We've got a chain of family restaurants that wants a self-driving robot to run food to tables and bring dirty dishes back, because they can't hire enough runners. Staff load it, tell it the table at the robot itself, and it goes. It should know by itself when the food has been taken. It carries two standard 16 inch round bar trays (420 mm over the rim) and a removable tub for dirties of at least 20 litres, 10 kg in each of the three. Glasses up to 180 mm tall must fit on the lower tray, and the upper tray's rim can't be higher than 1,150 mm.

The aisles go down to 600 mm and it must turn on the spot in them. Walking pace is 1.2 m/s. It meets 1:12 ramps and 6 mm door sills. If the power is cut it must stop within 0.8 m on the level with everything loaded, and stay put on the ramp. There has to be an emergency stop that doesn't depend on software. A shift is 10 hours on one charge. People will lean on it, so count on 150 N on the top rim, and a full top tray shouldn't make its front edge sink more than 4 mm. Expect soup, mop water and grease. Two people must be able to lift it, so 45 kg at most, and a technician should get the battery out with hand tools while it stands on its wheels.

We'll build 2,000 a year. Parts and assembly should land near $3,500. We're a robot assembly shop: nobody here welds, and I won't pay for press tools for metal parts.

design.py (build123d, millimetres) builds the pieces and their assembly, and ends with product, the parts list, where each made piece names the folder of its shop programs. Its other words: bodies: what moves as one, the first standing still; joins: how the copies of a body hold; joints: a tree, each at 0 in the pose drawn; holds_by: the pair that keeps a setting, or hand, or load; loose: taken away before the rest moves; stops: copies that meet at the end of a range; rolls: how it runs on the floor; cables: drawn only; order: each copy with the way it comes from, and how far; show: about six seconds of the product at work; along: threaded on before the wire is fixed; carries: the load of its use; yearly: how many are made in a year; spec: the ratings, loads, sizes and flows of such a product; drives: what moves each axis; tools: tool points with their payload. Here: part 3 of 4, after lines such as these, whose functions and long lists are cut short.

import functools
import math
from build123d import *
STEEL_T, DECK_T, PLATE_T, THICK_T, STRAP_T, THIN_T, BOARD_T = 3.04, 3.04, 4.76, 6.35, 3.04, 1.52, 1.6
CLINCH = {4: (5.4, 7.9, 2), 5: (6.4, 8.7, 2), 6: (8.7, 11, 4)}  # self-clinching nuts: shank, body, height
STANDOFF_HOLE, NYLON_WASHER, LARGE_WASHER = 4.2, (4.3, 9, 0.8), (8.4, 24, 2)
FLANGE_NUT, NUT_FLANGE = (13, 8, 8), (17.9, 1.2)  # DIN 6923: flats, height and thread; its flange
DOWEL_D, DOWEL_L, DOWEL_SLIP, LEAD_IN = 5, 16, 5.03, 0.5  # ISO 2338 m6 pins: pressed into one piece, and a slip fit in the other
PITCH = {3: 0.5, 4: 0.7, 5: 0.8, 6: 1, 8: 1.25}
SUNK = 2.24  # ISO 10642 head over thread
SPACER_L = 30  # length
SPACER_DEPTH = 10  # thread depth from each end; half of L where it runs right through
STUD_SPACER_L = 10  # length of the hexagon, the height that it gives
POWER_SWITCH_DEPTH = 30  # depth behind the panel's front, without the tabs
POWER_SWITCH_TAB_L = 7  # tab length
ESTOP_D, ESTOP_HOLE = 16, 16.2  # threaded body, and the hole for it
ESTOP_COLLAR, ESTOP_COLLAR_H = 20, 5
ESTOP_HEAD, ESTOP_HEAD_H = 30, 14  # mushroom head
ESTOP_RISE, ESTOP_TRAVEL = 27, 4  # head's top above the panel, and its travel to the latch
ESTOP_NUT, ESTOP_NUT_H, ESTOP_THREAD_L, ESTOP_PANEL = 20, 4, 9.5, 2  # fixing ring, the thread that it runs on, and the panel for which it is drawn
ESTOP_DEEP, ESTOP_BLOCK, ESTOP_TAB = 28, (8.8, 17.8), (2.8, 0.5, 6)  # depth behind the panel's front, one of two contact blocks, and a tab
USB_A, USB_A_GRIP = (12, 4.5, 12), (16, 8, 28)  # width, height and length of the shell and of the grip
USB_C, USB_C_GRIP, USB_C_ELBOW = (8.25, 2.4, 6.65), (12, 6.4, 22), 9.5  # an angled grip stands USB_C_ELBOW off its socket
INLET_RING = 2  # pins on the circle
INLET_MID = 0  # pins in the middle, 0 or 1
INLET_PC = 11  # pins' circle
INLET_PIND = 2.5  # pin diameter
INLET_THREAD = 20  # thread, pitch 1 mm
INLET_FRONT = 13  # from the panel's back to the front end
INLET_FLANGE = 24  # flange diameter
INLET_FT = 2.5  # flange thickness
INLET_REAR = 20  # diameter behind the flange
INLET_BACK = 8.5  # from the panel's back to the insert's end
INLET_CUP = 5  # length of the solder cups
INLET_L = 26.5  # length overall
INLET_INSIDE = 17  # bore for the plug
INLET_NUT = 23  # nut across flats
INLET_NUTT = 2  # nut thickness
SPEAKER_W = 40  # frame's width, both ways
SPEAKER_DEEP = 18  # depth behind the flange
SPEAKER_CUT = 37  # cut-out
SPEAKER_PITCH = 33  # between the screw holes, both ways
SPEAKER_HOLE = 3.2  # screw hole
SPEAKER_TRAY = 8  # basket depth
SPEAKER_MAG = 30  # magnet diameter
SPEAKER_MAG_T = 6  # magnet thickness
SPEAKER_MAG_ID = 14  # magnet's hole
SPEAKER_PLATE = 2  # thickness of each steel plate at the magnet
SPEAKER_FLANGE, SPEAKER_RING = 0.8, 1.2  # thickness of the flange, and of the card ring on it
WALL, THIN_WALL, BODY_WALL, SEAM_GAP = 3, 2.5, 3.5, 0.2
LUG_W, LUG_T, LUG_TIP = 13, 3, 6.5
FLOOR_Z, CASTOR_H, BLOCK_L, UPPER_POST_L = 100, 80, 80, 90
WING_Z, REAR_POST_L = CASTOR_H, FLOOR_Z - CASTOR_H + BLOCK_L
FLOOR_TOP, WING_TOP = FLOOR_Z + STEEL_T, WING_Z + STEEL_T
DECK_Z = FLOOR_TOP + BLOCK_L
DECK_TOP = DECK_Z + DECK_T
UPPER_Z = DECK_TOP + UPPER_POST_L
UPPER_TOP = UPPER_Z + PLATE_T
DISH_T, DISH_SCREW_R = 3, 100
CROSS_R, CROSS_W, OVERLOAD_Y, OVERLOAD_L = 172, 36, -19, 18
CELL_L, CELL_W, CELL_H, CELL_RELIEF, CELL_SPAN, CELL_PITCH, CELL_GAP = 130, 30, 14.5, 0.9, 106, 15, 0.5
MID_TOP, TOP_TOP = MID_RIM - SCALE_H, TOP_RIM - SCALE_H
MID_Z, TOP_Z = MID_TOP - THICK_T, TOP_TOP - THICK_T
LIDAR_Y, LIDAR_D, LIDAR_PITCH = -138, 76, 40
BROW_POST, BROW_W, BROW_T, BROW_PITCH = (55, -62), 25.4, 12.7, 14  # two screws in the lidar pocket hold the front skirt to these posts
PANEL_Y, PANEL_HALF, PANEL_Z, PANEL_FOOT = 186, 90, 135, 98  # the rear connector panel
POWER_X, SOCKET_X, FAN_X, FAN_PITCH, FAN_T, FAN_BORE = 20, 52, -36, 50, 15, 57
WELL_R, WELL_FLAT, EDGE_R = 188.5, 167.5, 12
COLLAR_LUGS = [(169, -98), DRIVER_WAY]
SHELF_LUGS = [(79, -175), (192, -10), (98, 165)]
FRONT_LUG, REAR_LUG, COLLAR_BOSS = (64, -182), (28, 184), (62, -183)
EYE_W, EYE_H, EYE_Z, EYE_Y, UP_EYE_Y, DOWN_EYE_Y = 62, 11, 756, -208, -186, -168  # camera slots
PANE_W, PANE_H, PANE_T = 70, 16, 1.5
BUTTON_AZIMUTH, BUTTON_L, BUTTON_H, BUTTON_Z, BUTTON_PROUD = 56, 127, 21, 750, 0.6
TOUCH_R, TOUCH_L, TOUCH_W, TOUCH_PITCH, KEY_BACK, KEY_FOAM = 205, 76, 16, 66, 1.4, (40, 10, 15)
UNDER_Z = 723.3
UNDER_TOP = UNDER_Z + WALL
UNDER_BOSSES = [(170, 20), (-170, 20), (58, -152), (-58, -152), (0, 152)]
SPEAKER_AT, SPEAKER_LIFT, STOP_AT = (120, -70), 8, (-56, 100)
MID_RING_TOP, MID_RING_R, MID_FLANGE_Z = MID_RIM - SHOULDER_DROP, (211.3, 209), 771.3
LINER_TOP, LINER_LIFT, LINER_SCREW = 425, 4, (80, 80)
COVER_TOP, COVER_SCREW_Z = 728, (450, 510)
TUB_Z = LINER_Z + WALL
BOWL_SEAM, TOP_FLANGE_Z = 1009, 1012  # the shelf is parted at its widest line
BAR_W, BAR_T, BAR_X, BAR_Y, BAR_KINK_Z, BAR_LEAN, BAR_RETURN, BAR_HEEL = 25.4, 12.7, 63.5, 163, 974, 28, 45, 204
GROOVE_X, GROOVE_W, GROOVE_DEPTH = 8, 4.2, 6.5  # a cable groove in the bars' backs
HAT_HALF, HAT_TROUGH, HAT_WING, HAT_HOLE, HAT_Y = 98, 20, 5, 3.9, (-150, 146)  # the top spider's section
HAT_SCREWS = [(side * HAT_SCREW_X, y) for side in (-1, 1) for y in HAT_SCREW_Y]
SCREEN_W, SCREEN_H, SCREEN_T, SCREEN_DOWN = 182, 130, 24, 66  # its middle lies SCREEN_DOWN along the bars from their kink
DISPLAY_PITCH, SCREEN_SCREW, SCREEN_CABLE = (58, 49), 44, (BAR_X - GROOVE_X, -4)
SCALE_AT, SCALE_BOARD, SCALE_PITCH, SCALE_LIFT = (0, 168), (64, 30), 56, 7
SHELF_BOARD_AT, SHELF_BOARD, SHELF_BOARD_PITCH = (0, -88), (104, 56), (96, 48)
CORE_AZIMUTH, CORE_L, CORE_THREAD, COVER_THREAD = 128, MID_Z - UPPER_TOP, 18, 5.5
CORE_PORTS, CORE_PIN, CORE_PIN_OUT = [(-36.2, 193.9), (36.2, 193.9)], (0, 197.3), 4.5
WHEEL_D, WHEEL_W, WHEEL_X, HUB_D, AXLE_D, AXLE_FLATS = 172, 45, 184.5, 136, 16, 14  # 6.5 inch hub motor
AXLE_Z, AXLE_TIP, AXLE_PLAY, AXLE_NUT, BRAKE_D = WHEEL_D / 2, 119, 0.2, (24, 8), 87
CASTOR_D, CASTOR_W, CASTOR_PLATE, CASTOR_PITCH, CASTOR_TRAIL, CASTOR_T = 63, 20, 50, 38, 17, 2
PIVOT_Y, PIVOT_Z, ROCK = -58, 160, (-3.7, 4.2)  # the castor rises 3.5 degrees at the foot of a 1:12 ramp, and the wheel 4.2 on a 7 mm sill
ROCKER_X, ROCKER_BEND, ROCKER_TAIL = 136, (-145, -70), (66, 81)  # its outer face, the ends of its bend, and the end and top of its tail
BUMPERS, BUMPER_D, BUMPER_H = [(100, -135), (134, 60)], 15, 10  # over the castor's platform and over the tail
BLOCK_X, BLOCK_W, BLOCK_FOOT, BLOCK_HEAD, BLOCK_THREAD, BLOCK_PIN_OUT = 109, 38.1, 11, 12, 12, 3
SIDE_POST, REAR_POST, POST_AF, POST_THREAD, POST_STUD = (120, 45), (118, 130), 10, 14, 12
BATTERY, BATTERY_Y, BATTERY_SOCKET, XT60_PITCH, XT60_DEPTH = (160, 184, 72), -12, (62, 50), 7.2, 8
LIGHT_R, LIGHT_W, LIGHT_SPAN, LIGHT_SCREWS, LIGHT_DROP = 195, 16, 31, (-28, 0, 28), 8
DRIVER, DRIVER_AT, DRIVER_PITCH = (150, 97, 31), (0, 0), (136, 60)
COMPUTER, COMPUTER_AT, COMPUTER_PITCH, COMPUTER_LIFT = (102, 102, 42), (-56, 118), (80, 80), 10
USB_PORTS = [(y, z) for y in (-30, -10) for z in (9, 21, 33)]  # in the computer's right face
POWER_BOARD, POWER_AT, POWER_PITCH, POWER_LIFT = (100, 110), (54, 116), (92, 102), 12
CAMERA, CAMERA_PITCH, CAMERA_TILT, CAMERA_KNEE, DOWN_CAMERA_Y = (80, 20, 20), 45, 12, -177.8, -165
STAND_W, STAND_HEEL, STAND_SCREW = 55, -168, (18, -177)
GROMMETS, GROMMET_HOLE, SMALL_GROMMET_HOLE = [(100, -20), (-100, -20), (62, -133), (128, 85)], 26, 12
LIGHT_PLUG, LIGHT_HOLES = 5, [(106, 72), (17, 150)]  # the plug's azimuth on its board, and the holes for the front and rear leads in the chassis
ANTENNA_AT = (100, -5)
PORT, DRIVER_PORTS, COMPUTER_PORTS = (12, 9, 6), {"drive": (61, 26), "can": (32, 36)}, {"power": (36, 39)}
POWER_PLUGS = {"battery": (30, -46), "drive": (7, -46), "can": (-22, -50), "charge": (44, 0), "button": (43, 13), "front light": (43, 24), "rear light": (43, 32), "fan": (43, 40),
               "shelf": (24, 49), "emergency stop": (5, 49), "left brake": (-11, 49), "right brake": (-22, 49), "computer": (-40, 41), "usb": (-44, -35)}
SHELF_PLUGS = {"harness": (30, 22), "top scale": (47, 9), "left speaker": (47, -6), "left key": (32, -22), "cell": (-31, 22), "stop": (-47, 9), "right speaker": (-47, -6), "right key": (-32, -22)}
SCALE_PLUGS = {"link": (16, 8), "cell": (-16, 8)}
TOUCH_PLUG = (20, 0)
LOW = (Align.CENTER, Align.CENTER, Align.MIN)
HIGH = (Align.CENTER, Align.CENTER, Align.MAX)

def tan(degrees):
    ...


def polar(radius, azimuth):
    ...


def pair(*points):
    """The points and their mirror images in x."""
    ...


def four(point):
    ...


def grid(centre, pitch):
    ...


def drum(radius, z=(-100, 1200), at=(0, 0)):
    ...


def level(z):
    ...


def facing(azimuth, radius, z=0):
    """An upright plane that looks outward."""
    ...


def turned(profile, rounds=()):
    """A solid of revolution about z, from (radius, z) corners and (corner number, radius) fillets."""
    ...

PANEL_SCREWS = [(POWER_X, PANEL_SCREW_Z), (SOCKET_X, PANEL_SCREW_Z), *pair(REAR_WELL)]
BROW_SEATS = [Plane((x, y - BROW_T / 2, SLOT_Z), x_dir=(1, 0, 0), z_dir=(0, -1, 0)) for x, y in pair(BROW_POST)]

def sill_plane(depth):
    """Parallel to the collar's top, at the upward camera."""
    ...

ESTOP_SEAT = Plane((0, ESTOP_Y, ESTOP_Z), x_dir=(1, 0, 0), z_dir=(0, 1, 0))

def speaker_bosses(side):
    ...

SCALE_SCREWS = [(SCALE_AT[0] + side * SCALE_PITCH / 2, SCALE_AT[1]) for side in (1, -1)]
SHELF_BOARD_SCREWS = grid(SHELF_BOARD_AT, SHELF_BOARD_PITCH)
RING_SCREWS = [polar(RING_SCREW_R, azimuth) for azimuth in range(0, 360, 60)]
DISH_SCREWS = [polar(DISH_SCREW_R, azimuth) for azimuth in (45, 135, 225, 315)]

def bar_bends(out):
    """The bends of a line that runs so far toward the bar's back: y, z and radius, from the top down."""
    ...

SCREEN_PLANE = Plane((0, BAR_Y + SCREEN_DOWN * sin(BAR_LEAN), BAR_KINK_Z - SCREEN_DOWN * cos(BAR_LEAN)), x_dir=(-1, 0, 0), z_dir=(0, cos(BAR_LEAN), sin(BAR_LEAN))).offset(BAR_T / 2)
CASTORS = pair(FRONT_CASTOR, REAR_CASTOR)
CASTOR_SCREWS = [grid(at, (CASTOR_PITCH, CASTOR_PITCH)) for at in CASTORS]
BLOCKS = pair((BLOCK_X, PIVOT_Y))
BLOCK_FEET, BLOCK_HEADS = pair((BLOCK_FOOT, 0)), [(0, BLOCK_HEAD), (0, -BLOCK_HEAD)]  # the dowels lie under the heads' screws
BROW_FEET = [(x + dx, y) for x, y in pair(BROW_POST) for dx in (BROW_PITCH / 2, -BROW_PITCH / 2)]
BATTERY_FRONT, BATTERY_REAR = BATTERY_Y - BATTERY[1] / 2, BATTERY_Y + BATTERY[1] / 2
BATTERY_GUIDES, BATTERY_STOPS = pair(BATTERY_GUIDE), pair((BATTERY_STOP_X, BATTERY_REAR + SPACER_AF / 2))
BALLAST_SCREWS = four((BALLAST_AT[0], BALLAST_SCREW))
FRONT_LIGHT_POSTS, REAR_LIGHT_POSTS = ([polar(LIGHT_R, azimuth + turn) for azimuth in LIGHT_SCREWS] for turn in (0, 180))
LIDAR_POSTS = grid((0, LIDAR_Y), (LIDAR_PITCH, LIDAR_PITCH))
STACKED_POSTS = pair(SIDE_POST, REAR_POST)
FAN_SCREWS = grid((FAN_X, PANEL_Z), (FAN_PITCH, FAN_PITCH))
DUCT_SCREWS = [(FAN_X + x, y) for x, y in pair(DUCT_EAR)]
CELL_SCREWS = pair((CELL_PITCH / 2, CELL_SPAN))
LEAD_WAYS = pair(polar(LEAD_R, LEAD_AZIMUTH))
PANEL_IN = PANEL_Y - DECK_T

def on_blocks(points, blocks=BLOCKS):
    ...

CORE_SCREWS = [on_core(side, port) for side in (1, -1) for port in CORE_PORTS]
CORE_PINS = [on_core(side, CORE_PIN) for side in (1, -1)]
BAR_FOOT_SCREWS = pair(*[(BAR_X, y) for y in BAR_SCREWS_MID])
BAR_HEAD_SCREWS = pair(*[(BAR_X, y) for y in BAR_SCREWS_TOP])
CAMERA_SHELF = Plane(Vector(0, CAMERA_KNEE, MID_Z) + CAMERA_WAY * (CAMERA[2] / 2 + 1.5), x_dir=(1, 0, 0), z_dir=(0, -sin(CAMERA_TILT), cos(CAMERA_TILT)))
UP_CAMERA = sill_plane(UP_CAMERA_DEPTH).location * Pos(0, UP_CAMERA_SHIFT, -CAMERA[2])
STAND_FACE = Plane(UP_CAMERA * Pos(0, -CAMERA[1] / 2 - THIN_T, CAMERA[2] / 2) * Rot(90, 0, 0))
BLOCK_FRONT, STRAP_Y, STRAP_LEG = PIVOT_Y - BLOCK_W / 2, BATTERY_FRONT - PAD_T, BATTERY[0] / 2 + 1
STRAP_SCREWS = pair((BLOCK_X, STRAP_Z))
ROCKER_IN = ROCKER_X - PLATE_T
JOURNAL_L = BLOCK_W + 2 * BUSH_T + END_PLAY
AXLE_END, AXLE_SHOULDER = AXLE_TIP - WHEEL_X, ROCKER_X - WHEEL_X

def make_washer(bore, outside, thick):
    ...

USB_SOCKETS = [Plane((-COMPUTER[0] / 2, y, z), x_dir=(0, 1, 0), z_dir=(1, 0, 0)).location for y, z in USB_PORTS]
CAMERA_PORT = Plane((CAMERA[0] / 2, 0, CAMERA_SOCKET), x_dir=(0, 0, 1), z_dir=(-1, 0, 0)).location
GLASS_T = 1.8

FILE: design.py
def make_estop_body():
    with BuildPart() as body:
        Cylinder(ESTOP_COLLAR / 2, ESTOP_COLLAR_H, align=LOW)
        fillet(body.edges().group_by(Axis.Z)[-1], 1.2)
        Cylinder(ESTOP_D / 2, ESTOP_THREAD_L, align=HIGH)
        with Locations((0, 0, ESTOP_COLLAR_H)):
            Cylinder(0.41 * ESTOP_D + 0.15, 2 * ESTOP_TRAVEL + 2, mode=Mode.SUBTRACT)  # the head's stem slides here
    return body.part


def make_estop_head():
    with BuildPart() as head:
        with Locations((0, 0, ESTOP_RISE)):
            Cylinder(ESTOP_HEAD / 2, ESTOP_HEAD_H, align=HIGH)
        fillet(head.edges().group_by(Axis.Z)[-1], 0.5 * ESTOP_HEAD_H)
        fillet(head.edges().group_by(Axis.Z)[0], 1.5)
        with Locations((0, 0, ESTOP_COLLAR_H - 0.8)):
            Cylinder(0.41 * ESTOP_D, ESTOP_RISE - ESTOP_COLLAR_H - 2, align=LOW)
    return head.part


def make_estop_nut():
    with BuildPart() as nut:
        with Locations((0, 0, -ESTOP_PANEL - ESTOP_NUT_H / 2)):
            Cylinder(ESTOP_NUT / 2, ESTOP_NUT_H)
            with PolarLocations(ESTOP_NUT / 2, 12):
                Cylinder(0.05 * ESTOP_NUT, ESTOP_NUT_H, mode=Mode.SUBTRACT)
            Cylinder(ESTOP_D / 2, ESTOP_NUT_H, mode=Mode.SUBTRACT)
    return nut.part


def make_estop_contacts():
    with BuildPart() as contacts:
        with Locations((0, 0, -ESTOP_THREAD_L)):
            Box(ESTOP_COLLAR, ESTOP_COLLAR, 6, align=HIGH)  # coupling on the body's end
        fillet(contacts.edges().filter_by(Axis.Z), 2)
        with Locations((0, 0, -ESTOP_DEEP)):
            with GridLocations(ESTOP_BLOCK[0], 0, 2, 1):
                Box(ESTOP_BLOCK[0] - 0.3, ESTOP_BLOCK[1], ESTOP_DEEP - ESTOP_THREAD_L - 6, align=LOW)
            with GridLocations(ESTOP_BLOCK[0], ESTOP_BLOCK[1] - 1.6 * ESTOP_TAB[0], 2, 2):
                Box(*ESTOP_TAB, align=HIGH)
    return contacts.part


def make_inlet_shell():
    with BuildPart() as shell:
        with BuildSketch(Plane.XY.offset(-INLET_BACK)):
            Circle(INLET_REAR / 2)
        extrude(amount=INLET_BACK)
        with BuildSketch(Plane.XY.offset(-INLET_FT)):
            Circle(INLET_FLANGE / 2)
        extrude(amount=INLET_FT)
        with BuildSketch():
            Circle(INLET_THREAD / 2)
        extrude(amount=INLET_FRONT)
        chamfer(shell.faces().sort_by(Axis.Z)[-1].edges(), 0.4)
        Cylinder(INLET_INSIDE / 2, 3 * INLET_L, mode=Mode.SUBTRACT)
        with Locations((0, INLET_INSIDE / 2, 0)):  # the slot for the plug's key
            Box(2.2, 1.2, INLET_FRONT + 1, align=(Align.CENTER, Align.CENTER, Align.MIN), mode=Mode.SUBTRACT)
    return shell.part


def make_inlet_insert():
    with BuildPart() as insert:
        with Locations((0, 0, -INLET_BACK)):
            Cylinder(INLET_INSIDE / 2 - 0.03, INLET_BACK + 1, align=(Align.CENTER, Align.CENTER, Align.MIN))
        with PolarLocations(INLET_PC / 2, INLET_RING, start_angle=90 + 180 / INLET_RING):
            Cylinder(INLET_PIND / 2 + 0.03, 3 * INLET_L, mode=Mode.SUBTRACT)
        if INLET_MID:
            Cylinder(INLET_PIND / 2 + 0.03, 3 * INLET_L, mode=Mode.SUBTRACT)
    return insert.part


def make_inlet_pins():
    with BuildPart() as pins:
        with BuildSketch(Plane.XY.offset(-INLET_BACK - INLET_CUP)) as ends:
            with PolarLocations(INLET_PC / 2, INLET_RING, start_angle=90 + 180 / INLET_RING):
                Circle(INLET_PIND / 2)
            if INLET_MID:
                Circle(INLET_PIND / 2)
        extrude(amount=INLET_L - 2)
        chamfer(pins.faces().group_by(Axis.Z)[-1].edges(), 0.2 * INLET_PIND)
        with BuildSketch(Plane.XY.offset(-INLET_BACK - INLET_CUP)):  # hollow ends for the solder
            with PolarLocations(INLET_PC / 2, INLET_RING, start_angle=90 + 180 / INLET_RING):
                Circle(0.32 * INLET_PIND)
            if INLET_MID:
                Circle(0.32 * INLET_PIND)
        extrude(amount=INLET_CUP - 0.5, mode=Mode.SUBTRACT)
    return pins.part


def make_inlet_nut():
    with BuildPart() as nut:
        with BuildSketch(Plane.XY.offset(2)):
            RegularPolygon(INLET_NUT / 2, 6, major_radius=False)
            Circle(INLET_THREAD / 2 + 0.04, mode=Mode.SUBTRACT)
        extrude(amount=INLET_NUTT)
    return nut.part


def make_speaker_frame():
    a, b = SPEAKER_CUT / 2 - 1.5, min(SPEAKER_MAG / 2 + 3, SPEAKER_CUT / 2 - 2)
    with BuildPart() as frame:
        with BuildSketch(Plane.XZ):  # 0.8 mm sheet, pressed to a bowl
            with BuildLine():
                Polyline((0, -SPEAKER_TRAY), (b, -SPEAKER_TRAY), (a + 0.9, 0), (a + 0.9, 0.8), (a, 0.8), (b - 0.9, -SPEAKER_TRAY + 0.8), (0, -SPEAKER_TRAY + 0.8), close=True)
            make_face()
        revolve(axis=Axis.Z)
        with PolarLocations((a + b) / 2, 4):
            with Locations((0, 0, -SPEAKER_TRAY * 0.48)):
                Box(12, SPEAKER_CUT * 0.42, SPEAKER_TRAY * 0.5, mode=Mode.SUBTRACT)  # windows behind the cone
        with BuildSketch():
            with BuildSketch(mode=Mode.PRIVATE) as rounds:
                Circle(SPEAKER_W / 2)
                with GridLocations(SPEAKER_PITCH, SPEAKER_PITCH, 2, 2):
                    Circle(SPEAKER_HOLE)
            make_hull(rounds.sketch.edges())
            Circle(a, mode=Mode.SUBTRACT)
            with GridLocations(SPEAKER_PITCH, SPEAKER_PITCH, 2, 2):
                Circle(SPEAKER_HOLE / 2, mode=Mode.SUBTRACT)
        extrude(amount=0.8)
        with Locations((0, 0, -SPEAKER_TRAY), (0, 0, -SPEAKER_TRAY - SPEAKER_PLATE - SPEAKER_MAG_T)):
            Cylinder(SPEAKER_MAG / 2 - 1, SPEAKER_PLATE, align=(Align.CENTER, Align.CENTER, Align.MAX))
        with Locations((0, 0, -SPEAKER_TRAY)):
            Cylinder(SPEAKER_MAG_ID / 2 - 2, SPEAKER_DEEP - SPEAKER_TRAY, align=(Align.CENTER, Align.CENTER, Align.MAX))  # the pole
    return frame.part


def make_speaker_magnet():
    with BuildPart() as magnet:
        with Locations((0, 0, -SPEAKER_TRAY - SPEAKER_PLATE)):
            Cylinder(SPEAKER_MAG / 2, SPEAKER_MAG_T, align=(Align.CENTER, Align.CENTER, Align.MAX))
            Cylinder(SPEAKER_MAG_ID / 2, SPEAKER_MAG_T, align=(Align.CENTER, Align.CENTER, Align.MAX), mode=Mode.SUBTRACT)
        chamfer(magnet.edges().filter_by(GeomType.CIRCLE), 0.5)
    return magnet.part


def make_speaker_cone():
    a, c, low, roll = SPEAKER_CUT / 2 - 1.5, SPEAKER_MAG_ID / 2 - 1.4, -SPEAKER_TRAY + 2.5, 0.08 * SPEAKER_W
    with BuildPart() as cone:
        with BuildSketch(Plane.XZ):  # edge, half-round roll, cone and dust cap: one curve drawn twice, 0.4 mm apart
            with BuildLine():
                for z in (0.8, 1.2):
                    Line((a + 1.5, z), (a - 0.5, z))
                    ThreePointArc((a - 0.5, z), (a - 0.5 - roll / 2, z + 0.35 * roll), (a - 0.5 - roll, z))
                    Line((a - 0.5 - roll, z), (c, low + z))
                    ThreePointArc((c, low + z), (c / 2, low + z + 0.26 * c), (0, low + z + 0.35 * c))
                Line((a + 1.5, 0.8), (a + 1.5, 1.2))
                Line((0, low + 0.35 * c + 0.8), (0, low + 0.35 * c + 1.2))
            make_face()
        revolve(axis=Axis.Z)
        with BuildSketch(Plane.XY.offset(0.8)):  # the card ring that holds the edge down
            Circle(SPEAKER_W / 2 - 0.5)
            Circle(a + 0.5, mode=Mode.SUBTRACT)
            with GridLocations(SPEAKER_PITCH, SPEAKER_PITCH, 2, 2):
                Circle(SPEAKER_HOLE, mode=Mode.SUBTRACT)
        extrude(amount=1.2)
    return cone.part


def make_speaker_terminals():
    inner = SPEAKER_MAG / 2 - 0.9
    long = min(SPEAKER_CUT / 2 - 0.8, SPEAKER_MAG / 2 + 8) - inner  # so that the tags pass the cut-out
    with BuildPart() as terminals:
        with Locations((0, -inner, -SPEAKER_TRAY)):
            Box(10, 2.8, 1, align=(Align.CENTER, Align.MAX, Align.MAX))  # fibre board under the bowl's floor
        with Locations((-3, -inner, -SPEAKER_TRAY - 1), (3, -inner, -SPEAKER_TRAY - 1)):
            Box(2.4, long, 0.5, align=(Align.CENTER, Align.MAX, Align.MAX))
    return terminals.part


# ================================================================ Standard fasteners

def make_hexagon(flats, length, thread, depth=None, stud=0):
    """A nut, or a standoff that is tapped at its top, and below has a stud or is tapped too."""
    with BuildPart() as part:
        with BuildSketch():
            RegularPolygon(flats / 2, 6, major_radius=False)
        extrude(amount=length)
        add(drum(thread / 2, (length - (depth or length), length)), mode=Mode.SUBTRACT)
        add(drum(thread / 2, (-stud, 0)) if stud else drum(thread / 2, (0, depth or length)), mode=Mode.ADD if stud else Mode.SUBTRACT)
    return part.part


def make_flange_nut():
    with BuildPart() as nut:
        add([make_hexagon(*FLANGE_NUT), make_washer(FLANGE_NUT[2], *NUT_FLANGE)])
    return nut.part


def make_dowel():
    with BuildPart() as dowel:
        Cylinder(DOWEL_D / 2, DOWEL_L, align=LOW)
        chamfer(dowel.edges().filter_by(GeomType.CIRCLE), LEAD_IN)
    return dowel.part


def make_clinch_nut(thread):
    shank, body, height = CLINCH[thread]
    return turned([(thread / 2, -0.9), (shank / 2, -0.9), (shank / 2, 0), (body / 2, 0), (body / 2, height), (thread / 2, height)])


def head_profile(standard, d):
    """A screw head from the shank outward and up, the height of its top, and its key."""
    if standard == "ISO7380":
        r, h = {3: 2.85, 4: 3.8, 5: 4.75, 6: 5.25, 8: 7}[d], 0.55 * d
        return [(d / 2, 0), (r, 0), (r, 0.15 * h), (0.9 * r, 0.4 * h), (0.42 * r, h)], h, {3: 2, 4: 2.5, 5: 3, 6: 4, 8: 5}[d]
    if standard == "ISO10642":
        return [(d / 2, (1 - SUNK) * d / 2), (SUNK * d / 2, 0)], 0, {3: 2, 4: 2.5, 5: 3}[d]
    if standard == "ISO4026":
        return [(d / 2, 0)], 0, d / 2
    return [(d / 2, 0), (0.95 * d, 0), (0.95 * d, 0.48 * d), (0.64 * d, 0.83 * d)], 0.83 * d, 0


@functools.cache
def make_screw(name):
    standard, size = name.split()
    d, length = (float(v) for v in size.lstrip("M").split("x"))
    head, top, key = head_profile(standard, d)
    tip = [(0.38 * d, -length), (d / 2, 0.12 * d - length)] if key else [(0.1 * d, -length), (d / 2, 0.8 * d - length)]
    with BuildPart() as screw:
        add(turned([(0, -length), *tip, *head, (0, top)]))
        with BuildSketch(level(top)):
            if key:
                RegularPolygon(key / 2, 6, major_radius=False)
            else:  # cross recess
                Rectangle(d, 0.22 * d)
                Rectangle(0.22 * d, d)
        extrude(amount=-0.4 * d, mode=Mode.SUBTRACT)
    return screw.part


# ================================================================ Where everything sits

SIDES, HANDS = (1, -1), ("left", "right")
FLIP = Rot(0, 180, 0)


def over(z, points):
    """Seats that face up."""
    return [Pos(*point, z) for point in points]


def under(z, points):
    return [Pos(*point, z) * FLIP for point in points]


def behind(y, points):
    """Seats that face the rear, at (x, z)."""
    return [Location((x, y, z), (-90, 0, 0)) for x, z in points]


def before(y, points):
    return [place * FLIP for place in behind(y, points)]


HUBS = [Plane((side * WHEEL_X, 0, AXLE_Z), x_dir=(0, 0, 1), z_dir=(side, 0, 0)).location for side in SIDES]
PIVOTS = [Plane((x, y, PIVOT_Z), x_dir=(0, 0, 1), z_dir=(side, 0, 0)).location for side, (x, y) in zip(SIDES, BLOCKS)]  # z points out of the robot
BUSHES = [pivot * turn * Pos(0, 0, BLOCK_W / 2) for pivot in PIVOTS for turn in (Pos(), FLIP)]
PIVOT_WASHERS = [pivot * FLIP * Pos(0, 0, JOURNAL_L / 2) for pivot in PIVOTS]
PIVOT_NUTS = [pivot * Pos(0, 0, ROCKER_X - BLOCK_X) for pivot in PIVOTS]
CASTOR_SEATS = [place * Rot(0, 0, -90) for place in over(CASTOR_H, CASTORS)]
LIGHTS = [Rot(0, 0, turn) * Pos(0, 0, z - LIGHT_DROP) * FLIP for turn, z in ((0, FLOOR_TOP), (180, WING_TOP))]
COMPUTER_Z = DECK_TOP + COMPUTER_LIFT
COMPUTER_SEAT = Pos(*COMPUTER_AT, COMPUTER_Z)
POWER_SEAT = Pos(*POWER_AT, DECK_Z + POWER_LIFT)
LIDAR_Z = DECK_TOP + STUD_SPACER_L
FAN_SEAT, BUTTON_SEAT, SOCKET_SEAT = behind(PANEL_IN - FAN_T, [(FAN_X, PANEL_Z)])[0], behind(PANEL_Y, [(POWER_X, PANEL_Z)])[0], behind(PANEL_IN, [(SOCKET_X, PANEL_Z)])[0]

STOP_SEAT, ESTOP = Pos(*STOP_AT, UNDER_Z) * FLIP, ESTOP_SEAT.location
SHELF_SEAT, SCALE_SEAT = Pos(*SHELF_BOARD_AT, UNDER_TOP + SCALE_LIFT), Pos(*SCALE_AT, TOP_Z + SCALE_LIFT)
SPEAKER_Z = UNDER_TOP + SPEAKER_LIFT + SPEAKER_FLANGE
SPEAKERS = [Pos(side * SPEAKER_AT[0], SPEAKER_AT[1], SPEAKER_Z) * Rot(0, 0, -90 * side) * FLIP for side in SIDES]  # their tags face the board
KEYS = [Rot(0, 0, (side - 1) * BUTTON_AZIMUTH) for side in SIDES]
TOUCH_SEATS = [facing(side * BUTTON_AZIMUTH + 180, -TOUCH_R, BUTTON_Z).location for side in SIDES]
FRONT_CAMERA = CAMERA_SHELF.location * Pos(0, CAMERA[2] / 2, CAMERA[1] / 2) * Rot(90, 0, 0)
CAMERAS = [FRONT_CAMERA, Pos(0, DOWN_CAMERA_Y, MID_Z - THIN_T) * FLIP, UP_CAMERA]  # front, down, up
PANES = [*behind(EYE_Y + THIN_WALL, [(0, EYE_Z)]), Pos(0, DOWN_EYE_Y, UNDER_TOP), sill_plane(BODY_WALL + 0.8 + PANE_T).location]
SCREEN = SCREEN_PLANE.location
SCALE_TOPS = (MID_TOP, TOP_TOP)
CAMERA_SCREWS = pair((CAMERA_PITCH / 2, 0))

# Machine screws, spacers and set screws go in with a medium threadlocker; those that clamp a moulding have a nylon patch instead.
FASTENERS = {  # by job: the standard part and its seats
    "castor nuts": ("CLINCH M5", over(WING_TOP, CASTOR_SCREWS[2] + CASTOR_SCREWS[3])),
    "bumper nuts": ("CLINCH M4", over(FLOOR_TOP, pair(*BUMPERS))),
    **{f"castor {k}": ("ISO7380 M5x8", under(CASTOR_H - CASTOR_T, screws)) for k, screws in enumerate(CASTOR_SCREWS, 1)},
    "light posts": (f"STANDOFF M3x{LIGHT_DROP}", under(FLOOR_TOP, FRONT_LIGHT_POSTS) + under(WING_TOP, REAR_LIGHT_POSTS)),
    "lights": ("ISO7380 M3x6", under(FLOOR_TOP - LIGHT_DROP - BOARD_T, FRONT_LIGHT_POSTS) + under(WING_TOP - LIGHT_DROP - BOARD_T, REAR_LIGHT_POSTS)),
    "strap": ("ISO7380 M5x12", before(BLOCK_FRONT - STRAP_T, STRAP_SCREWS)),
    "battery stops": ("ISO7380 M4x8", under(FLOOR_Z, BATTERY_GUIDES + BATTERY_STOPS)),
    "ballast": ("ISO10642 M4x12", over(FLOOR_TOP, BALLAST_SCREWS)),
    "post feet": ("ISO7380 M6x12", under(FLOOR_Z, pair(SIDE_POST)) + under(WING_Z, pair(REAR_POST))),
    "block feet": ("ISO7380 M6x12", under(FLOOR_Z, on_blocks(BLOCK_FEET))),
    "deck nuts": ("CLINCH M4", over(DECK_TOP, DUCT_SCREWS) + behind(PANEL_Y, FAN_SCREWS) + before(PANEL_IN, PANEL_SCREWS)),
    "power posts": (f"STANDOFF M3x{POWER_LIFT}", over(DECK_Z, grid(POWER_AT, POWER_PITCH))),
    "fan": ("ISO7380 M4x20", before(PANEL_IN - FAN_T, FAN_SCREWS)),
    "driver": ("ISO7380 M4x10", under(DECK_Z, grid(DRIVER_AT, DRIVER_PITCH))),
    "computer": ("ISO7380 M4x8", under(DECK_Z, grid(COMPUTER_AT, COMPUTER_PITCH))),
    "duct": ("ISO7380 M4x10", under(DECK_Z - THIN_WALL, DUCT_SCREWS)),
    "power board": ("ISO7380 M3x6", over(DECK_Z + POWER_LIFT + BOARD_T, grid(POWER_AT, POWER_PITCH))),
    "lidar": ("ISO7380 M3x8", under(DECK_Z, LIDAR_POSTS)),
    "brow posts": ("ISO7380 M5x12", under(DECK_Z, BROW_FEET)),
    "deck": ("ISO7380 M6x12", over(DECK_TOP, on_blocks(BLOCK_HEADS))),
    **{f"{hand} core pins": (f"ISO2338 {DOWEL_D}x{DOWEL_L}", under(UPPER_TOP + DOWEL_L - CORE_PIN_OUT, [at]) + over(MID_Z - DOWEL_L + CORE_PIN_OUT, [at])) for hand, at in zip(HANDS, CORE_PINS)},
    "core feet": ("ISO7380 M5x20", under(UPPER_Z, CORE_SCREWS)),
    "stand nuts": ("CLINCH M4", over(UPPER_TOP + THIN_T, pair(STAND_SCREW))),
    "up camera": ("ISO7380 M3x6", [STAND_FACE.location * place for place in over(0, CAMERA_SCREWS)]),
    "stand": ("ISO7380 M4x10", under(UPPER_Z, pair(STAND_SCREW))),
    "upper deck": ("ISO7380 M6x16", over(UPPER_TOP, STACKED_POSTS + pair(BROW_POST))),
    "liner washers": ("NYLON M4", over(TUB_Z, four(LINER_SCREW))),
    "liner": ("ISO7380 M4x12", over(TUB_Z + NYLON_WASHER[2], four(LINER_SCREW))),
    "collar": ("TAPPING 4.2x16", under(UPPER_Z, pair(COLLAR_BOSS))),
    "pillar covers": ("ISO10642 M3x8", [facing(side * CORE_AZIMUTH + 180, -WELL_R, z).location for side in SIDES for z in COVER_SCREW_Z]),
    "bar nuts": ("CLINCH M6", under(MID_Z, BAR_FOOT_SCREWS)),
    "front camera": ("ISO7380 M3x6", [CAMERA_SHELF.location * place for place in under(-THIN_T, CAMERA_SCREWS)]),
    "down camera": ("ISO7380 M3x12", over(MID_TOP, pair((CAMERA_PITCH / 2, DOWN_CAMERA_Y)))),
    "shelf board and speakers": ("TAPPING 2.9x8", over(UNDER_TOP + SCALE_LIFT + BOARD_T, SHELF_BOARD_SCREWS) + over(SPEAKER_Z, speaker_bosses(1) + speaker_bosses(-1))),
    "underside": ("TAPPING 3.5x16", over(MID_TOP, UNDER_BOSSES)),
    "core heads": ("ISO7380 M5x20", over(MID_TOP, CORE_SCREWS)),
    **{f"{hand} key": ("TAPPING 2.9x8", [seat * place for place in over(BOARD_T, pair((TOUCH_PITCH / 2, 0)))]) for hand, seat in zip(HANDS, TOUCH_SEATS)},
    "side shells": ("ISO7380 M4x10", under(UPPER_Z - LUG_T, pair(*COLLAR_LUGS))),
    "shelf ends": ("ISO7380 M4x10", over(MID_TOP + LUG_T, pair(FRONT_LUG, REAR_LUG))),
    "shelf ring": ("ISO7380 M4x20", over(MID_FLANGE_Z, pair(*SHELF_LUGS))),
    "hat": ("TAPPING 3.5x13", over(TOP_Z + BAR_T + HAT_WING, HAT_SCREWS)),
    "bar heads": ("ISO7380 M6x16", over(TOP_Z + BAR_T + HAT_WING, BAR_HEAD_SCREWS)),
    "scale board": ("TAPPING 2.9x8", over(TOP_Z + SCALE_LIFT + BOARD_T, SCALE_SCREWS)),
    "top ring": ("TAPPING 3.5x13", over(TOP_FLANGE_Z + THIN_WALL, RING_SCREWS)),
    "screen case": ("ISO7380 M4x8", [SCREEN * place for place in over(THIN_WALL, four((BAR_X, SCREEN_SCREW)))]),
    "display": ("ISO7380 M3x8", [SCREEN * place for place in under(0, grid((0, 0), DISPLAY_PITCH))]),
    "bar feet": ("ISO7380 M6x25", over(MID_TOP + BAR_T, BAR_FOOT_SCREWS)),
    "rear skirt": ("ISO7380 M4x10", behind(PANEL_Y + WALL, PANEL_SCREWS)),
    "front skirt": ("ISO7380 M4x12", [seat.offset(WALL).location for seat in BROW_SEATS]),
}
for hand, axle, washer, at in zip(HANDS, HUBS, PIVOT_WASHERS, BLOCKS):
    FASTENERS[f"{hand} axle"] = ("ISO4035 M16x1.5", [axle * Pos(0, 0, ROCKER_IN - WHEEL_X) * FLIP])
    FASTENERS[f"{hand} block pins"] = (f"ISO2338 {DOWEL_D}x{DOWEL_L}", under(FLOOR_TOP + DOWEL_L - BLOCK_PIN_OUT, on_blocks(BLOCK_HEADS, [at])))
    FASTENERS[f"{hand} pivot bolt"] = ("ISO7380 M8x60", [washer * Pos(0, 0, LARGE_WASHER[2])])
for shelf, z in zip(("middle", "top"), SCALE_TOPS):
    FASTENERS[f"{shelf} cell"] = ("ISO10642 M5x16", under(z - THICK_T, CELL_SCREWS))
    FASTENERS[f"{shelf} overload stop"] = (f"ISO4026 M4x{OVERLOAD_L}", over(z + CELL_GAP + OVERLOAD_L, [(0, OVERLOAD_Y)]))
    FASTENERS[f"{shelf} cross"] = ("ISO10642 M5x16", over(z + CELL_H + PLATE_T, pair((CELL_PITCH / 2, 0))))
    FASTENERS[f"{shelf} dish"] = ("ISO10642 M3x8", over(z + CELL_H + PLATE_T + DISH_T, DISH_SCREWS))

KINDS = {"ISO7380": "Button screw", "ISO10642": "Countersunk screw", "ISO4026": "Set screw", "TAPPING": "Tapping screw", "ISO4035": "Thin nut", "ISO2338": "Dowel",
         "CLINCH": "Clinch nut", "STANDOFF": "Clinch standoff", "NYLON": "Nylon washer"}


def seats(size):
    return [place for part, places in FASTENERS.values() if part == size for place in places]


def name_of(size):
    return f"{KINDS[size.split()[0]]} {size.split()[1]}"


def copies(name, *numbers):
    return [f"{name}-{k}" for k in numbers]


def fasteners(job):
    """The names of a job's fasteners."""
    size, places = FASTENERS[job]
    earlier = list(FASTENERS)[: list(FASTENERS).index(job)]
    first = 1 + sum(len(FASTENERS[other][1]) for other in earlier if FASTENERS[other][0] == size)
    return copies(name_of(size), *range(first, first + len(places)))


# ================================================================ Order of assembly

UP, DOWN, FRONT, REAR = (0, 0, 1), (0, 0, -1), (0, -1, 0), (0, 1, 0)


def listed(vector, digits=2):
    return [round(v, digits) + 0 for v in vector]


def put(names, way=None, travel=40):
    return {"put": [names] if isinstance(names, str) else names, **({"from": listed(way, 4), "travel": travel} if way else {})}


def fasten(*jobs):
    """A step for each way that the jobs' fasteners go in."""
    steps = []
    for job in jobs:
        size, places = FASTENERS[job]
        ways = {}
        for name, place in zip(fasteners(job), places):
            ways.setdefault(tuple(listed(Plane(place).z_dir * (-1 if "STANDOFF" in size else 1), 4)), []).append(name)
        steps += [put(names, way, max(float(size.partition("x")[2] or 0), 10) + 4) for way, names in ways.items()]
    return steps


def group(name, *steps):
    return {"group": name, "steps": list(steps)}


def hub(k):
    """The parts of a hub motor that stand still."""
    return [f"Hub stator-{k}", f"Hub brake-{k}", f"Hub windings-{k}", *copies("Hub bearing", 2 * k - 1, 2 * k)]


def bushes(k):
    return copies("Pivot bush", 2 * k - 1, 2 * k)


def castor_steps(k):
    return [put([f"Castor {part}-{k}" for part in ("plate", "fork", "wheel")], DOWN, 80), *fasten(f"castor {k}")]


def rocker_steps(k, hand, side):
    """A rocker is built on the bench, slid in from the side and set down on its dowels."""
    out, inward = (side, 0, 0), (-side, 0, 0)
    return [group(f"{hand} block", put(f"Pivot block-{k}"), put(bushes(k)[0], out, 15), put(bushes(k)[1], inward, 15), *fasten(f"{hand} block pins")),
            group(f"{hand} rocker", put(f"Rocker {hand}-1"), put([*hub(k), f"Hub rotor-{k}", f"Hub tyre-{k}"], out), *fasten(f"{hand} axle"), *castor_steps(k),
                  put(f"Pivot sleeve-{k}", inward), put(f"@{hand} block", inward, 50), put(f"Large washer-{k}", inward), *fasten(f"{hand} pivot bolt"), put(f"Flange nut-{k}", out, 20)),
            {"put": [f"@{hand} rocker"], "path": [[0, 0, BLOCK_PIN_OUT + 0.5], [side * 220, 0, 0]]}]


def side_shell_steps(k, hand, side):
    inward = Plane(TOUCH_SEATS[k - 1]).z_dir
    return [group(f"{hand} side", put(f"Side shell {hand}-1"), put(f"Side button-{k}", inward, 20), put(f"Key foam-{k}", inward, 20),
                  put(f"Touch board-{k}", inward, 20), *fasten(f"{hand} key")),
            put(f"@{hand} side", (side, 0, 0), 240)]


def lifted_in(names, lift):
    """It comes from the front, under what lies above it, and is lowered into its seat."""
    return {**put(names), "path": [[0, 0, lift], [0, -460, 0]]}


ORDER = [
    put("Chassis-1"), *fasten("castor nuts", "bumper nuts", "light posts"), put(copies("Small grommet", 1, 2), UP, 10), put(copies("Bumper", 1, 2, 3, 4), DOWN, 12),
    *castor_steps(3), *castor_steps(4), put(copies("Spacer", 1, 2, 3, 4), UP), *fasten("battery stops"),
    put(copies("Side post", 1, 2) + copies("Rear post", 1, 2), UP), *fasten("post feet"),
    put(copies("Ballast", 1, 2), DOWN, 60), *fasten("ballast"),
    *rocker_steps(1, "left", 1), *rocker_steps(2, "right", -1), *fasten("block feet"),
    *[{"put": [f"Light board-{k}"], "path": [[0, 0, -1], [0, y, 0]]} for k, y in ((1, -60), (2, 60))], put(fasteners("lights"), DOWN, 95),
    group("computer", put("Computer-1"), put(copies("Computer post", 1, 2, 3, 4), DOWN, 12)),
    group("lidar", put(["Lidar base-1", "Lidar head-1"]), put(copies("Lidar post", 1, 2, 3, 4), DOWN, 10)),
    group("electronics", put("Electronics deck-1"), *fasten("deck nuts", "power posts"), put(copies("Grommet", 1, 2, 3, 4), UP, 10),
          put(["Power button body-1", "Power button-1"], REAR, 45), put("Power button nut-1", FRONT),
          put([f"Charging socket {part}-1" for part in ("shell", "insert", "pins")], FRONT, 20), put("Charging socket nut-1", REAR, 20),
          put(["Fan frame-1", "Fan rotor-1"], FRONT), *fasten("fan"), put("Motor driver-1", UP), put("@computer", UP), *fasten("driver", "computer"), put("Air duct-1", DOWN, 90), *fasten("duct"),
          put("Power board-1", UP), *fasten("power board"), put("@lidar", UP), *fasten("lidar"), put(copies("Brow post", 1, 2), UP), *fasten("brow posts")),
    put("@electronics", UP, 100), *fasten("deck"), put(copies("Stacking post", 1, 2, 3, 4), UP, 20),
    group("up camera", put("Camera stand-1"), *fasten("stand nuts"), put("Depth camera-3", sill_plane(0).z_dir), *fasten("up camera"), put("Angled plug-2", (1, 0, 0), 10)),
    *[group(f"{hand} core", put(f"Pillar core-{k}"), *fasten(f"{hand} core pins")) for k, hand in enumerate(HANDS, 1)],
    group("pillars", put("Upper deck-1"), *[put(f"@{hand} core", UP) for hand in HANDS], *fasten("core feet"), put("@up camera", UP), *fasten("stand"), put(copies("Slit grommet", 1, 2), UP, 10)),
    put("@pillars", UP), *fasten("upper deck"),
    group("liner", put("Well liner-1"), put(["Front seal-1", "Rear seal-1"], DOWN, 160)), put("@liner", UP, 480), *fasten("liner washers", "liner"),
    group("collar", put("Collar front-1"), put("Camera pane-3", DOWN)), put("@collar", UP, 80), *fasten("collar"),
    *[put(f"Pillar cover {hand}-1", (*polar(-1, side * CORE_AZIMUTH), 0)) for hand, side in (("left", 1), ("right", -1))], *fasten("pillar covers"),
    group("underside", put("Shelf underside-1"), put(["Shelf board-1", "Camera pane-2", *copies("Antenna", 1, 2)], UP),
          *[put([f"Speaker {part}-{k}" for part in ("frame", "magnet", "cone", "tags")], UP) for k in (1, 2)], *fasten("shelf board and speakers"),
          put("Stop button-1", DOWN), put("Stop button nut-1", UP)),
    group("front camera", put("Camera bracket-1"), put("Depth camera-1", CAMERA_SHELF.z_dir), *fasten("front camera")),
    group("middle shelf", put("Shelf spider-1"), *fasten("bar nuts"), put("Load cell-1", UP), *fasten("middle cell"),
          put("@front camera", DOWN), put("Depth camera-2", DOWN), *fasten("down camera"), put("Angled plug-1", (1, 0, 0), 7), put("USB-C plug-1", (-1, 0, 0), 10),
          put("@underside", DOWN), *fasten("underside")),
    put("@middle shelf", UP, 60), *fasten("core heads"), put(copies("USB-A plug", *range(1, len(USB_PORTS) + 1)), (-1, 0, 0), 30),
    *side_shell_steps(1, "left", 1), *side_shell_steps(2, "right", -1), *fasten("side shells"),
    group("shelf front", put("Shelf front-1"), put("Camera pane-1", REAR)), put("@shelf front", FRONT, 60),
    group("shelf rear", put("Shelf rear-1"), put(["Emergency stop body-1", "Emergency stop head-1"], REAR, 15), put("Emergency stop nut-1", FRONT, 15), put("Emergency stop contacts-1", FRONT, 15)),
    put("@shelf rear", REAR, 60), *fasten("shelf ends"),
    put("Shelf ring-1", UP), *fasten("shelf ring"),
    group("top scale", put("Top spider-1"), put("Load cell-2", UP), *fasten("top cell")),
    group("bars", put("Screen case-1"), put(copies("Support bar", 1, 2), -SCREEN_PLANE.z_dir), *fasten("screen case"), put(copies("Groove filler", 1, 2), REAR, 20),
          put(["Display-1", "Display glass-1"], SCREEN_PLANE.z_dir), *fasten("display")),
    group("top shelf", put("Top bowl-1"), put("@top scale", UP), *fasten("hat"), put("@bars", DOWN), *fasten("bar heads"),
          put("Scale board-1", UP), *fasten("scale board"), put("Top ring-1", UP), *fasten("top ring"),
          put("Weighing cross-2", UP), *fasten("top cross", "top overload stop"), put("Weighing dish-2", UP), *fasten("top dish")),
    put("@top shelf", REAR, 130), lifted_in(fasteners("bar feet"), 50),
    lifted_in("Weighing cross-1", 25), lifted_in(fasteners("middle cross") + fasteners("middle overload stop"), 35),
    lifted_in("Weighing dish-1", 20), lifted_in(fasteners("middle dish"), 25),
    put("Battery-1", FRONT, 320), group("strap", put("Battery strap-1"), put("Battery pad-1", REAR)), put("@strap", FRONT, 60), *fasten("strap"),
    {"put": ["Skirt rear-1"], "path": [[0, 15, -8], [0, 220, 0]]}, *fasten("rear skirt"), put("Skirt front-1", FRONT, 320), *fasten("front skirt"),
    lifted_in("Tub-1", 100), lifted_in("Tray-1", 20), put("Tray-2", UP),
]


# ================================================================ Cables

def cable(d, *corners, carrier=None, finish="black rubber"):
    """Straight runs between the corners, which are rounded to their fourth number, or to four diameters where there is room. Its first two points may ride on a carrier."""
    points = [Vector(tuple(c)[:3]) for c in corners]
    radii = [(*c, 4 * d)[3] for c in corners[1:-1]]
    runs = [b - a for a, b in zip(points, points[1:])]
    wanted = [0, *(radius * tan(a.get_angle(b) / 2) for radius, a, b in zip(radii, runs, runs[1:])), 0]
    share = [min(1, run.length / (wanted[k] + wanted[k + 1])) for k, run in enumerate(runs)]
    cuts = [0, *(w * min(a, b) for w, a, b in zip(wanted[1:], share, share[1:])), 0]
    through = []
    for k, run in enumerate(runs):
        way = run.normalized()
        ends = [points[k] + way * cuts[k], points[k + 1] - way * cuts[k + 1]]
        through += [["frame", listed(p), listed(way, 3)] for p in (ends if (ends[1] - ends[0]).length > 1 else ends[k == len(runs) - 1 :][:1])]
    for point in through[: 2 if carrier else 0]:
        point[0] = carrier
    return {"d": d, "finish": finish, "through": through}


def plug(seat, at, rise):
    """A socket on a board, and the corner above it."""
    return [(seat * Pos(*at, BOARD_T + lift)).position for lift in (0, rise)]


def at_height(z, *points):
    return [(*point, z) for point in points]


def power_plug(name, z):
    return plug(POWER_SEAT, POWER_PLUGS[name], z - POWER_SEAT.position.Z - BOARD_T)


def shelf_plug(name, z):
    return plug(SHELF_SEAT, SHELF_PLUGS[name], z - SHELF_SEAT.position.Z - BOARD_T)


def up_to_board(name, azimuth, low, high):
    """Through the rear grommet to a socket of the power board."""
    hole = tuple(Vector(GROMMETS[3]) + Vector(polar(6, azimuth)))[:2]
    return [(*hole, low), (*hole, high), *power_plug(name, high)[::-1]]


def pillar(side, turn, top, low, out=2.6):
    """From under the shelf spider down a pillar, beside its core, and through the slit grommet."""
    x, y, _ = Vector(LEAD_WAYS[0]) + polar(out, turn)
    return [(side * x, y, top), (side * x, y, low)]


def tail(place, lengths, way=(0, 0, -1)):
    """Points on the line in which a lead leaves its plug."""
    return [(place * Pos(Vector(way) * length)).position for length in lengths]


def usb_port(k, back=18):
    """Into a plug at the computer."""
    return tail(COMPUTER_SEAT * USB_SOCKETS[k], (USB_A_GRIP[2] + back, USB_A_GRIP[2]))


def down_to_usb(k, back, z):
    """The same, from a height."""
    corner, end = usb_port(k, back)
    return [(corner.X, corner.Y, z), corner, end]


def angled_plug(camera, back):
    """Out of a camera's angled plug."""
    start = USB_C_GRIP[2] - USB_C_GRIP[0] / 2
    return tail(camera * CAMERA_PORT * Pos(0, 0, -USB_C_ELBOW / 2), (start, start + back), (-1, 0, 0))


def onto(z, point, height):
    return [(*point, height), (*point, z)]


def driver_port(name, height):
    return onto(DRIVER_TOP, tuple(Vector(DRIVER_AT) + DRIVER_PORTS[name])[:2], height)


def computer_port(name, height):
    return onto(COMPUTER_TOP, tuple(Vector(COMPUTER_AT) + COMPUTER_PORTS[name])[:2], height)


def along_bar(x):
    """A lead lies taut round a bar's back, in its groove."""
    return [(x, *bend) for bend in bar_bends(BAR_T / 2 - GROOVE_LIE)]


def battery_cores(pole, colour):
    """One pole from the battery's front to the power board, and from there to the driver."""
    (x, z), hole_y, half = BATTERY_SOCKET, GROMMETS[2][1], pole * XT60_PITCH / 2
    source = [(x + half, BATTERY_FRONT + XT60_DEPTH, FLOOR_TOP + z), (x + half, hole_y, FLOOR_TOP + z)]
    along = at_height(DECK_TOP + 11, (x + half, hole_y), (85 + 0.6 * half, -80), (85 + 0.6 * half, 36))
    feed = cable(3.6, *source, *along, (85 + 0.6 * half, 36, 235), *[p + Vector(half, 0) for p in power_plug("battery", 235)[::-1]], finish=f"{colour} rubber")
    drive = cable(3.6, *[p - Vector(half, 0) for p in power_plug("drive", 232)], *[Vector(p) - Vector(0.7 * half, 0) for p in driver_port("drive", 232)], finish=f"{colour} rubber")
    return [feed, drive]


def wheel_cables(side, hand):
    """The motor's lead and the brake's, each with slack for the rocker."""
    x, y = side * GROMMETS[0][0], GROMMETS[0][1]
    motor = cable(6, (side * AXLE_TIP, 0, AXLE_Z), (x, 0, AXLE_Z), (x, 0, 112), (x, 20, 134), (x, y, 160), (x, y, DECK_TOP + 20), (side * DRIVER[0] / 2, y, DECK_TOP + 20), carrier=f"{hand} rocker")
    outlet, hole, high = (side * (ROCKER_X + 10), 0), (x + side * 6.5, y), 244 + 2 * side
    brake = cable(3, (*outlet, AXLE_Z + BRAKE_D / 2), (*outlet, PIVOT_Z), (side * 122, 8, PIVOT_Z), (*hole, 164), (*hole, high), *power_plug(f"{hand} brake", high)[::-1], carrier=f"{hand} rocker", finish="grey rubber")
    return [motor, brake]


def light_cable(seat, y):
    start, corner = plug(seat, polar(LIGHT_R, LIGHT_PLUG), 11)
    return [start, corner, (corner.X, y, corner.Z)]


def speaker_lead(side, hand, pin, colour):
    x, y = SHELF_PLUGS[f"{hand} speaker"]
    z = SPEAKER_Z + SPEAKER_TRAY + 2.1
    start, corner = plug(SHELF_SEAT, (x, y + pin), z - SHELF_SEAT.position.Z - BOARD_T)
    return cable(1.3, start, corner, *at_height(z, *((side * (SPEAKER_AT[0] - back), SPEAKER_AT[1] + 3 * pin) for back in (32, 16.5))), finish=f"{colour} rubber")


LOOM_Z, GROOVE_LIE = UNDER_TOP + 14, GROOVE_DEPTH - 2.2  # the loom lies between the shelf's underside and its spider
DRIVER_TOP, COMPUTER_TOP, FLOOR_LOOM = DECK_TOP + DRIVER[2], COMPUTER_Z + COMPUTER[2], FLOOR_Z - 11
CELL_END, FOOT_LOOM, HEAD_LOOM = (CELL_SPAN + CELL_L) / 2, MID_TOP + GROOVE_LIE, TOP_Z + 22
LEFT_GROOVE, RIGHT_GROOVE = (side * BAR_X + GROOVE_X for side in SIDES)

CABLES = [
    *battery_cores(1, "red"), *battery_cores(-1, "black"),
    cable(3.5, *power_plug("can", 228), *driver_port("can", 228)),
    *wheel_cables(1, "left"), *wheel_cables(-1, "right"),
    cable(4.5, (SOCKET_X, PANEL_IN - INLET_BACK, PANEL_Z), (SOCKET_X, 130, PANEL_Z), *up_to_board("charge", 150, PANEL_Z, 215), finish="red rubber"),
    cable(3, (POWER_X, PANEL_Y - POWER_SWITCH_DEPTH - POWER_SWITCH_TAB_L, PANEL_Z), (POWER_X, 138, PANEL_Z), (POWER_X, 116, 148), *up_to_board("button", 270, 148, 224)),
    cable(3, *light_cable(LIGHTS[0], -172), *at_height(FLOOR_LOOM, (0, -150), (0, LIGHT_HOLES[0][1]), LIGHT_HOLES[0]), (*LIGHT_HOLES[0], 118), *up_to_board("front light", 90, 140, 231)),
    cable(3, *light_cable(LIGHTS[1], LIGHT_HOLES[1][1]), *at_height(112, LIGHT_HOLES[1], (100, 112)), *up_to_board("rear light", 330, 120, 238)),
    cable(3, *onto(PANEL_Z + 30, (FAN_X + 14, PANEL_IN - 4), DECK_Z - 4)[::-1], (20, PANEL_IN - 4, DECK_Z - 4), (100, 118, 158), *up_to_board("fan", 30, 158, 245)),
    cable(4, *power_plug("computer", 260), *computer_port("power", 260), finish="red rubber"),
    cable(4, *power_plug("usb", 266), (-60, 70, 266), *down_to_usb(3, 32, 266)),
    cable(3.5, (0, LIDAR_Y + LIDAR_D / 2, LIDAR_Z + 5), (0, -80, LIDAR_Z + 5), (0, -54, 228), (-60, 20, 252), (-112, 62, 252), *down_to_usb(2, 12, 252)),
    cable(3.5, *angled_plug(UP_CAMERA, 24), (10, -60, 260), (-60, 50, 259), *down_to_usb(5, 12, 250)),
    cable(3.5, *angled_plug(FRONT_CAMERA, 14), (45, -125, MID_TOP + 6), (84, -20, LOOM_Z + 8), (135, 48, LOOM_Z + 5), *pillar(1, 0, LOOM_Z + 5, 256), (60, 96, 256), (-120, 100, 258), *down_to_usb(4, 22, 258)),
    cable(3.5, *tail(CAMERAS[1] * CAMERA_PORT, (USB_C_GRIP[2], USB_C_GRIP[2] + 16)), *at_height(LOOM_Z - 2, (-78, -20), (-135, 48)), *pillar(-1, 0, LOOM_Z - 2, COMPUTER_Z + USB_PORTS[1][1]), *usb_port(1)),
    cable(4, *[(SCREEN * Pos(*SCREEN_CABLE, z)).position for z in (SCREEN_T - GLASS_T - 6, -GROOVE_LIE)], *along_bar(RIGHT_GROOVE)[2:], (RIGHT_GROOVE, 46, FOOT_LOOM), (-90, 22, LOOM_Z + 4), (-130, 58, LOOM_Z + 4),
          *pillar(-1, 240, LOOM_Z + 4, COMPUTER_Z + USB_PORTS[0][1]), *usb_port(0)),
    *[cable(1.4, (side * ANTENNA_AT[0], ANTENNA_AT[1] + 22, UNDER_TOP + 0.6), (side * ANTENNA_AT[0], 34, UNDER_TOP + 7), *pillar(side, 300, UNDER_TOP + 7, 270, 4),
            *onto(COMPUTER_TOP, (side * 12 + COMPUTER_AT[0], 80), 270), finish="grey rubber") for side in SIDES],
    cable(4, *shelf_plug("harness", LOOM_Z + 8), (50, -20, LOOM_Z), (130, 54, LOOM_Z), *pillar(1, 240, LOOM_Z, 250), (104, 116, 250), *power_plug("shelf", 250)[::-1]),
    cable(4, *tail(ESTOP, (ESTOP_DEEP, ESTOP_DEEP + 18)), *at_height(LOOM_Z - 1, (36, 142), (150, 84)), *pillar(1, 130, LOOM_Z - 1, 262), (100, 112, 262), *power_plug("emergency stop", 262)[::-1], finish="yellow rubber"),
    cable(3, *shelf_plug("top scale", FOOT_LOOM - 8), (LEFT_GROOVE, 20, FOOT_LOOM), *along_bar(LEFT_GROOVE)[:0:-1], (LEFT_GROOVE, BAR_Y + BAR_T / 2 - GROOVE_LIE, HEAD_LOOM),
          *plug(SCALE_SEAT, SCALE_PLUGS["link"], HEAD_LOOM - SCALE_SEAT.position.Z - BOARD_T)[::-1]),
    cable(3, *at_height(MID_TOP + 7, (0, CELL_END), (0, CELL_END + 16), (-31, CELL_END + 16)), *shelf_plug("cell", MID_TOP + 7)[::-1], finish="grey rubber"),
    cable(3, *at_height(TOP_TOP + 7, (0, CELL_END), (0, CELL_END + 14)), (-8, CELL_END + 34, HEAD_LOOM), *plug(SCALE_SEAT, SCALE_PLUGS["cell"], HEAD_LOOM - SCALE_SEAT.position.Z - BOARD_T)[::-1], finish="grey rubber"),
    cable(3, *shelf_plug("stop", 746), *at_height(744, (STOP_AT[0], 60), (STOP_AT[0], STOP_AT[1] - 1.4)), finish="red rubber"),
    *[cable(3, *shelf_plug(f"{hand} key", 746), *plug(seat, TOUCH_PLUG, 22)[::-1]) for hand, seat in zip(HANDS, TOUCH_SEATS)],
    *[speaker_lead(side, hand, pin, colour) for hand, side in zip(HANDS, SIDES) for pin, colour in ((-1, "red"), (1, "black"))],
]


# ================================================================ Parts list

WHITE, CHARCOAL, BLACK, BOARD = "#f3f1ec plastic", "#3e3c44 plastic", "#1d1c1e plastic", "green"
SHEET, PROFILE = "aluminium 5052-H32", "aluminium 6063-T6"
HUB_MOTOR = "6.5 inch brushless servo hub motor 24 V 200 W, 7 N m, 4096 count encoder, with spring-applied brake 3.3 N m 24 V 6 W, IP65"
CASTOR = "twin ball race swivel castor, top plate 50 x 50, 63 x 20 polyurethane, 80 high, 50 kg"
LIDAR = "2D lidar with its head on a brushless motor, 5 V 2.5 W, 76 x 41, USB"
FAN = "axial fan 60 x 60 x 15, 12 V, 28 m3/h"
DISPLAY = "7 inch touch display module with cover glass, picture and touch over one USB lead, 5 V 3 W"
POWER_BUTTON = "panel push button 19 mm, latching, flush, 5 A"
STOP_BUTTON = "short panel push button 16 mm, latching, raised, one changeover contact, 3 A"
EMERGENCY_STOP = "emergency stop button 16 mm, 30 mm head, twist release, 2 NC"
SEAL = "self-adhesive closed-cell foam tape 5 x 5, cut to length"
SOCKET = "GX aviation connector, 20 mm panel socket, 2 pins, 250 V, 10 A"
SPEAKER = "full-range loudspeaker 40 x 40 x 18, 8 ohm, 3 W"

MADE = [
    ("PC-ABS", CHARCOAL, ["Skirt front", "Skirt rear"]),
    ("PC-ABS", WHITE, ["Side shell left", "Side shell right", "Collar front", "Shelf front", "Shelf rear", "Pillar cover left", "Pillar cover right", "Well liner", "Shelf underside", "Shelf ring", "Top bowl", "Top ring"]),
    ("PC-ABS", "#4a4858 plastic", ["Side button"]),
    ("PC-ABS", BLACK, ["Weighing dish", "Screen case", "Air duct"]),
    ("PP", CHARCOAL, ["Tub"]),
    ("PP", "#262422 plastic", ["Tray"]),
    ("acrylic", "#1a1a1e clear", ["Camera pane"]),
    ("foam", "black foam", ["Battery pad"]),
    ("mild steel S235", "black paint", ["Chassis", "Ballast"]),
    ("structural steel S355", "zinc steel", ["Rocker left", "Rocker right"]),
    ("structural steel S355", "nickel", ["Support bar"]),
    (SHEET, "aluminium", ["Electronics deck", "Camera bracket", "Camera stand", "Battery strap"]),
    ("aluminium 6061-T6", "aluminium", ["Upper deck", "Shelf spider", "Weighing cross", "Pivot block", "Brow post"]),
    (PROFILE, "aluminium", ["Pillar core", "Top spider"]),
    ("stainless steel 303", "stainless steel", ["Pivot sleeve"]),
    ("FR4", BOARD, ["Power board", "Shelf board", "Scale board", "Touch board", "Light board"]),
]


def thread(d, points, start, end, male=False, pitch=None):
    return [{"male": male, "d": d, "pitch": pitch or PITCH[d], "from": [*p, start], "to": [*p, end]} for p in points]


def bought(name, material, finish, grams, *threads):
    return {"bought": name, "material": material, "finish": finish, "grams": grams, **({"threads": sum(threads, [])} if threads else {})}


AXIS = [(0, 0)]
BOUGHT = {
    "Hub stator": bought(HUB_MOTOR, "steel", "steel", 1050, thread(AXLE_D, AXIS, AXLE_END, AXLE_SHOULDER - 2, True, 1.5)),
    "Hub brake": bought(HUB_MOTOR, "steel", "black paint", 660),
    "Hub windings": bought(HUB_MOTOR, "copper", "copper", 450),
    "Hub bearing": bought(HUB_MOTOR, "steel", "steel", 25),
    "Hub rotor": bought(HUB_MOTOR, "aluminium", "black paint", 1000),
    "Hub tyre": bought(HUB_MOTOR, "rubber", "dark grey rubber", 450),

    "Castor plate": bought(CASTOR, "zinc steel", "zinc steel", 66),
    "Castor fork": bought(CASTOR, "zinc steel", "zinc steel", 95),
    "Castor wheel": bought(CASTOR, "polyurethane", "grey", 48),
    "Pivot bush": bought("flanged plain bush 16 x 18 x 12, flange 24, plastic", "filled pa6 with solid lubricant", "dark grey plastic", 1.22),
    "Large washer": bought("large or penny washer ISO7093 M8, 24 x 2, zinc steel", "zinc steel", "zinc steel", 6.2),
    "Flange nut": bought("serrated flange nut M8, class 8, zinc plated, DIN 6923", "steel, class 8", "zinc steel", 7.9, thread(8, AXIS, 0, FLANGE_NUT[1])),
    "Bumper": bought(f"rubber bumper {BUMPER_D} x {BUMPER_H}, M4 stud", "rubber", "black rubber", 4, thread(4, AXIS, 0, 6, True)),
    "Spacer": bought("hexagon standoff M4 x 30, female-female, 7 across flats, brass", "brass", "brass", 9.18, thread(4, AXIS, 0, SPACER_DEPTH), thread(4, AXIS, SPACER_L, SPACER_L - SPACER_DEPTH)),
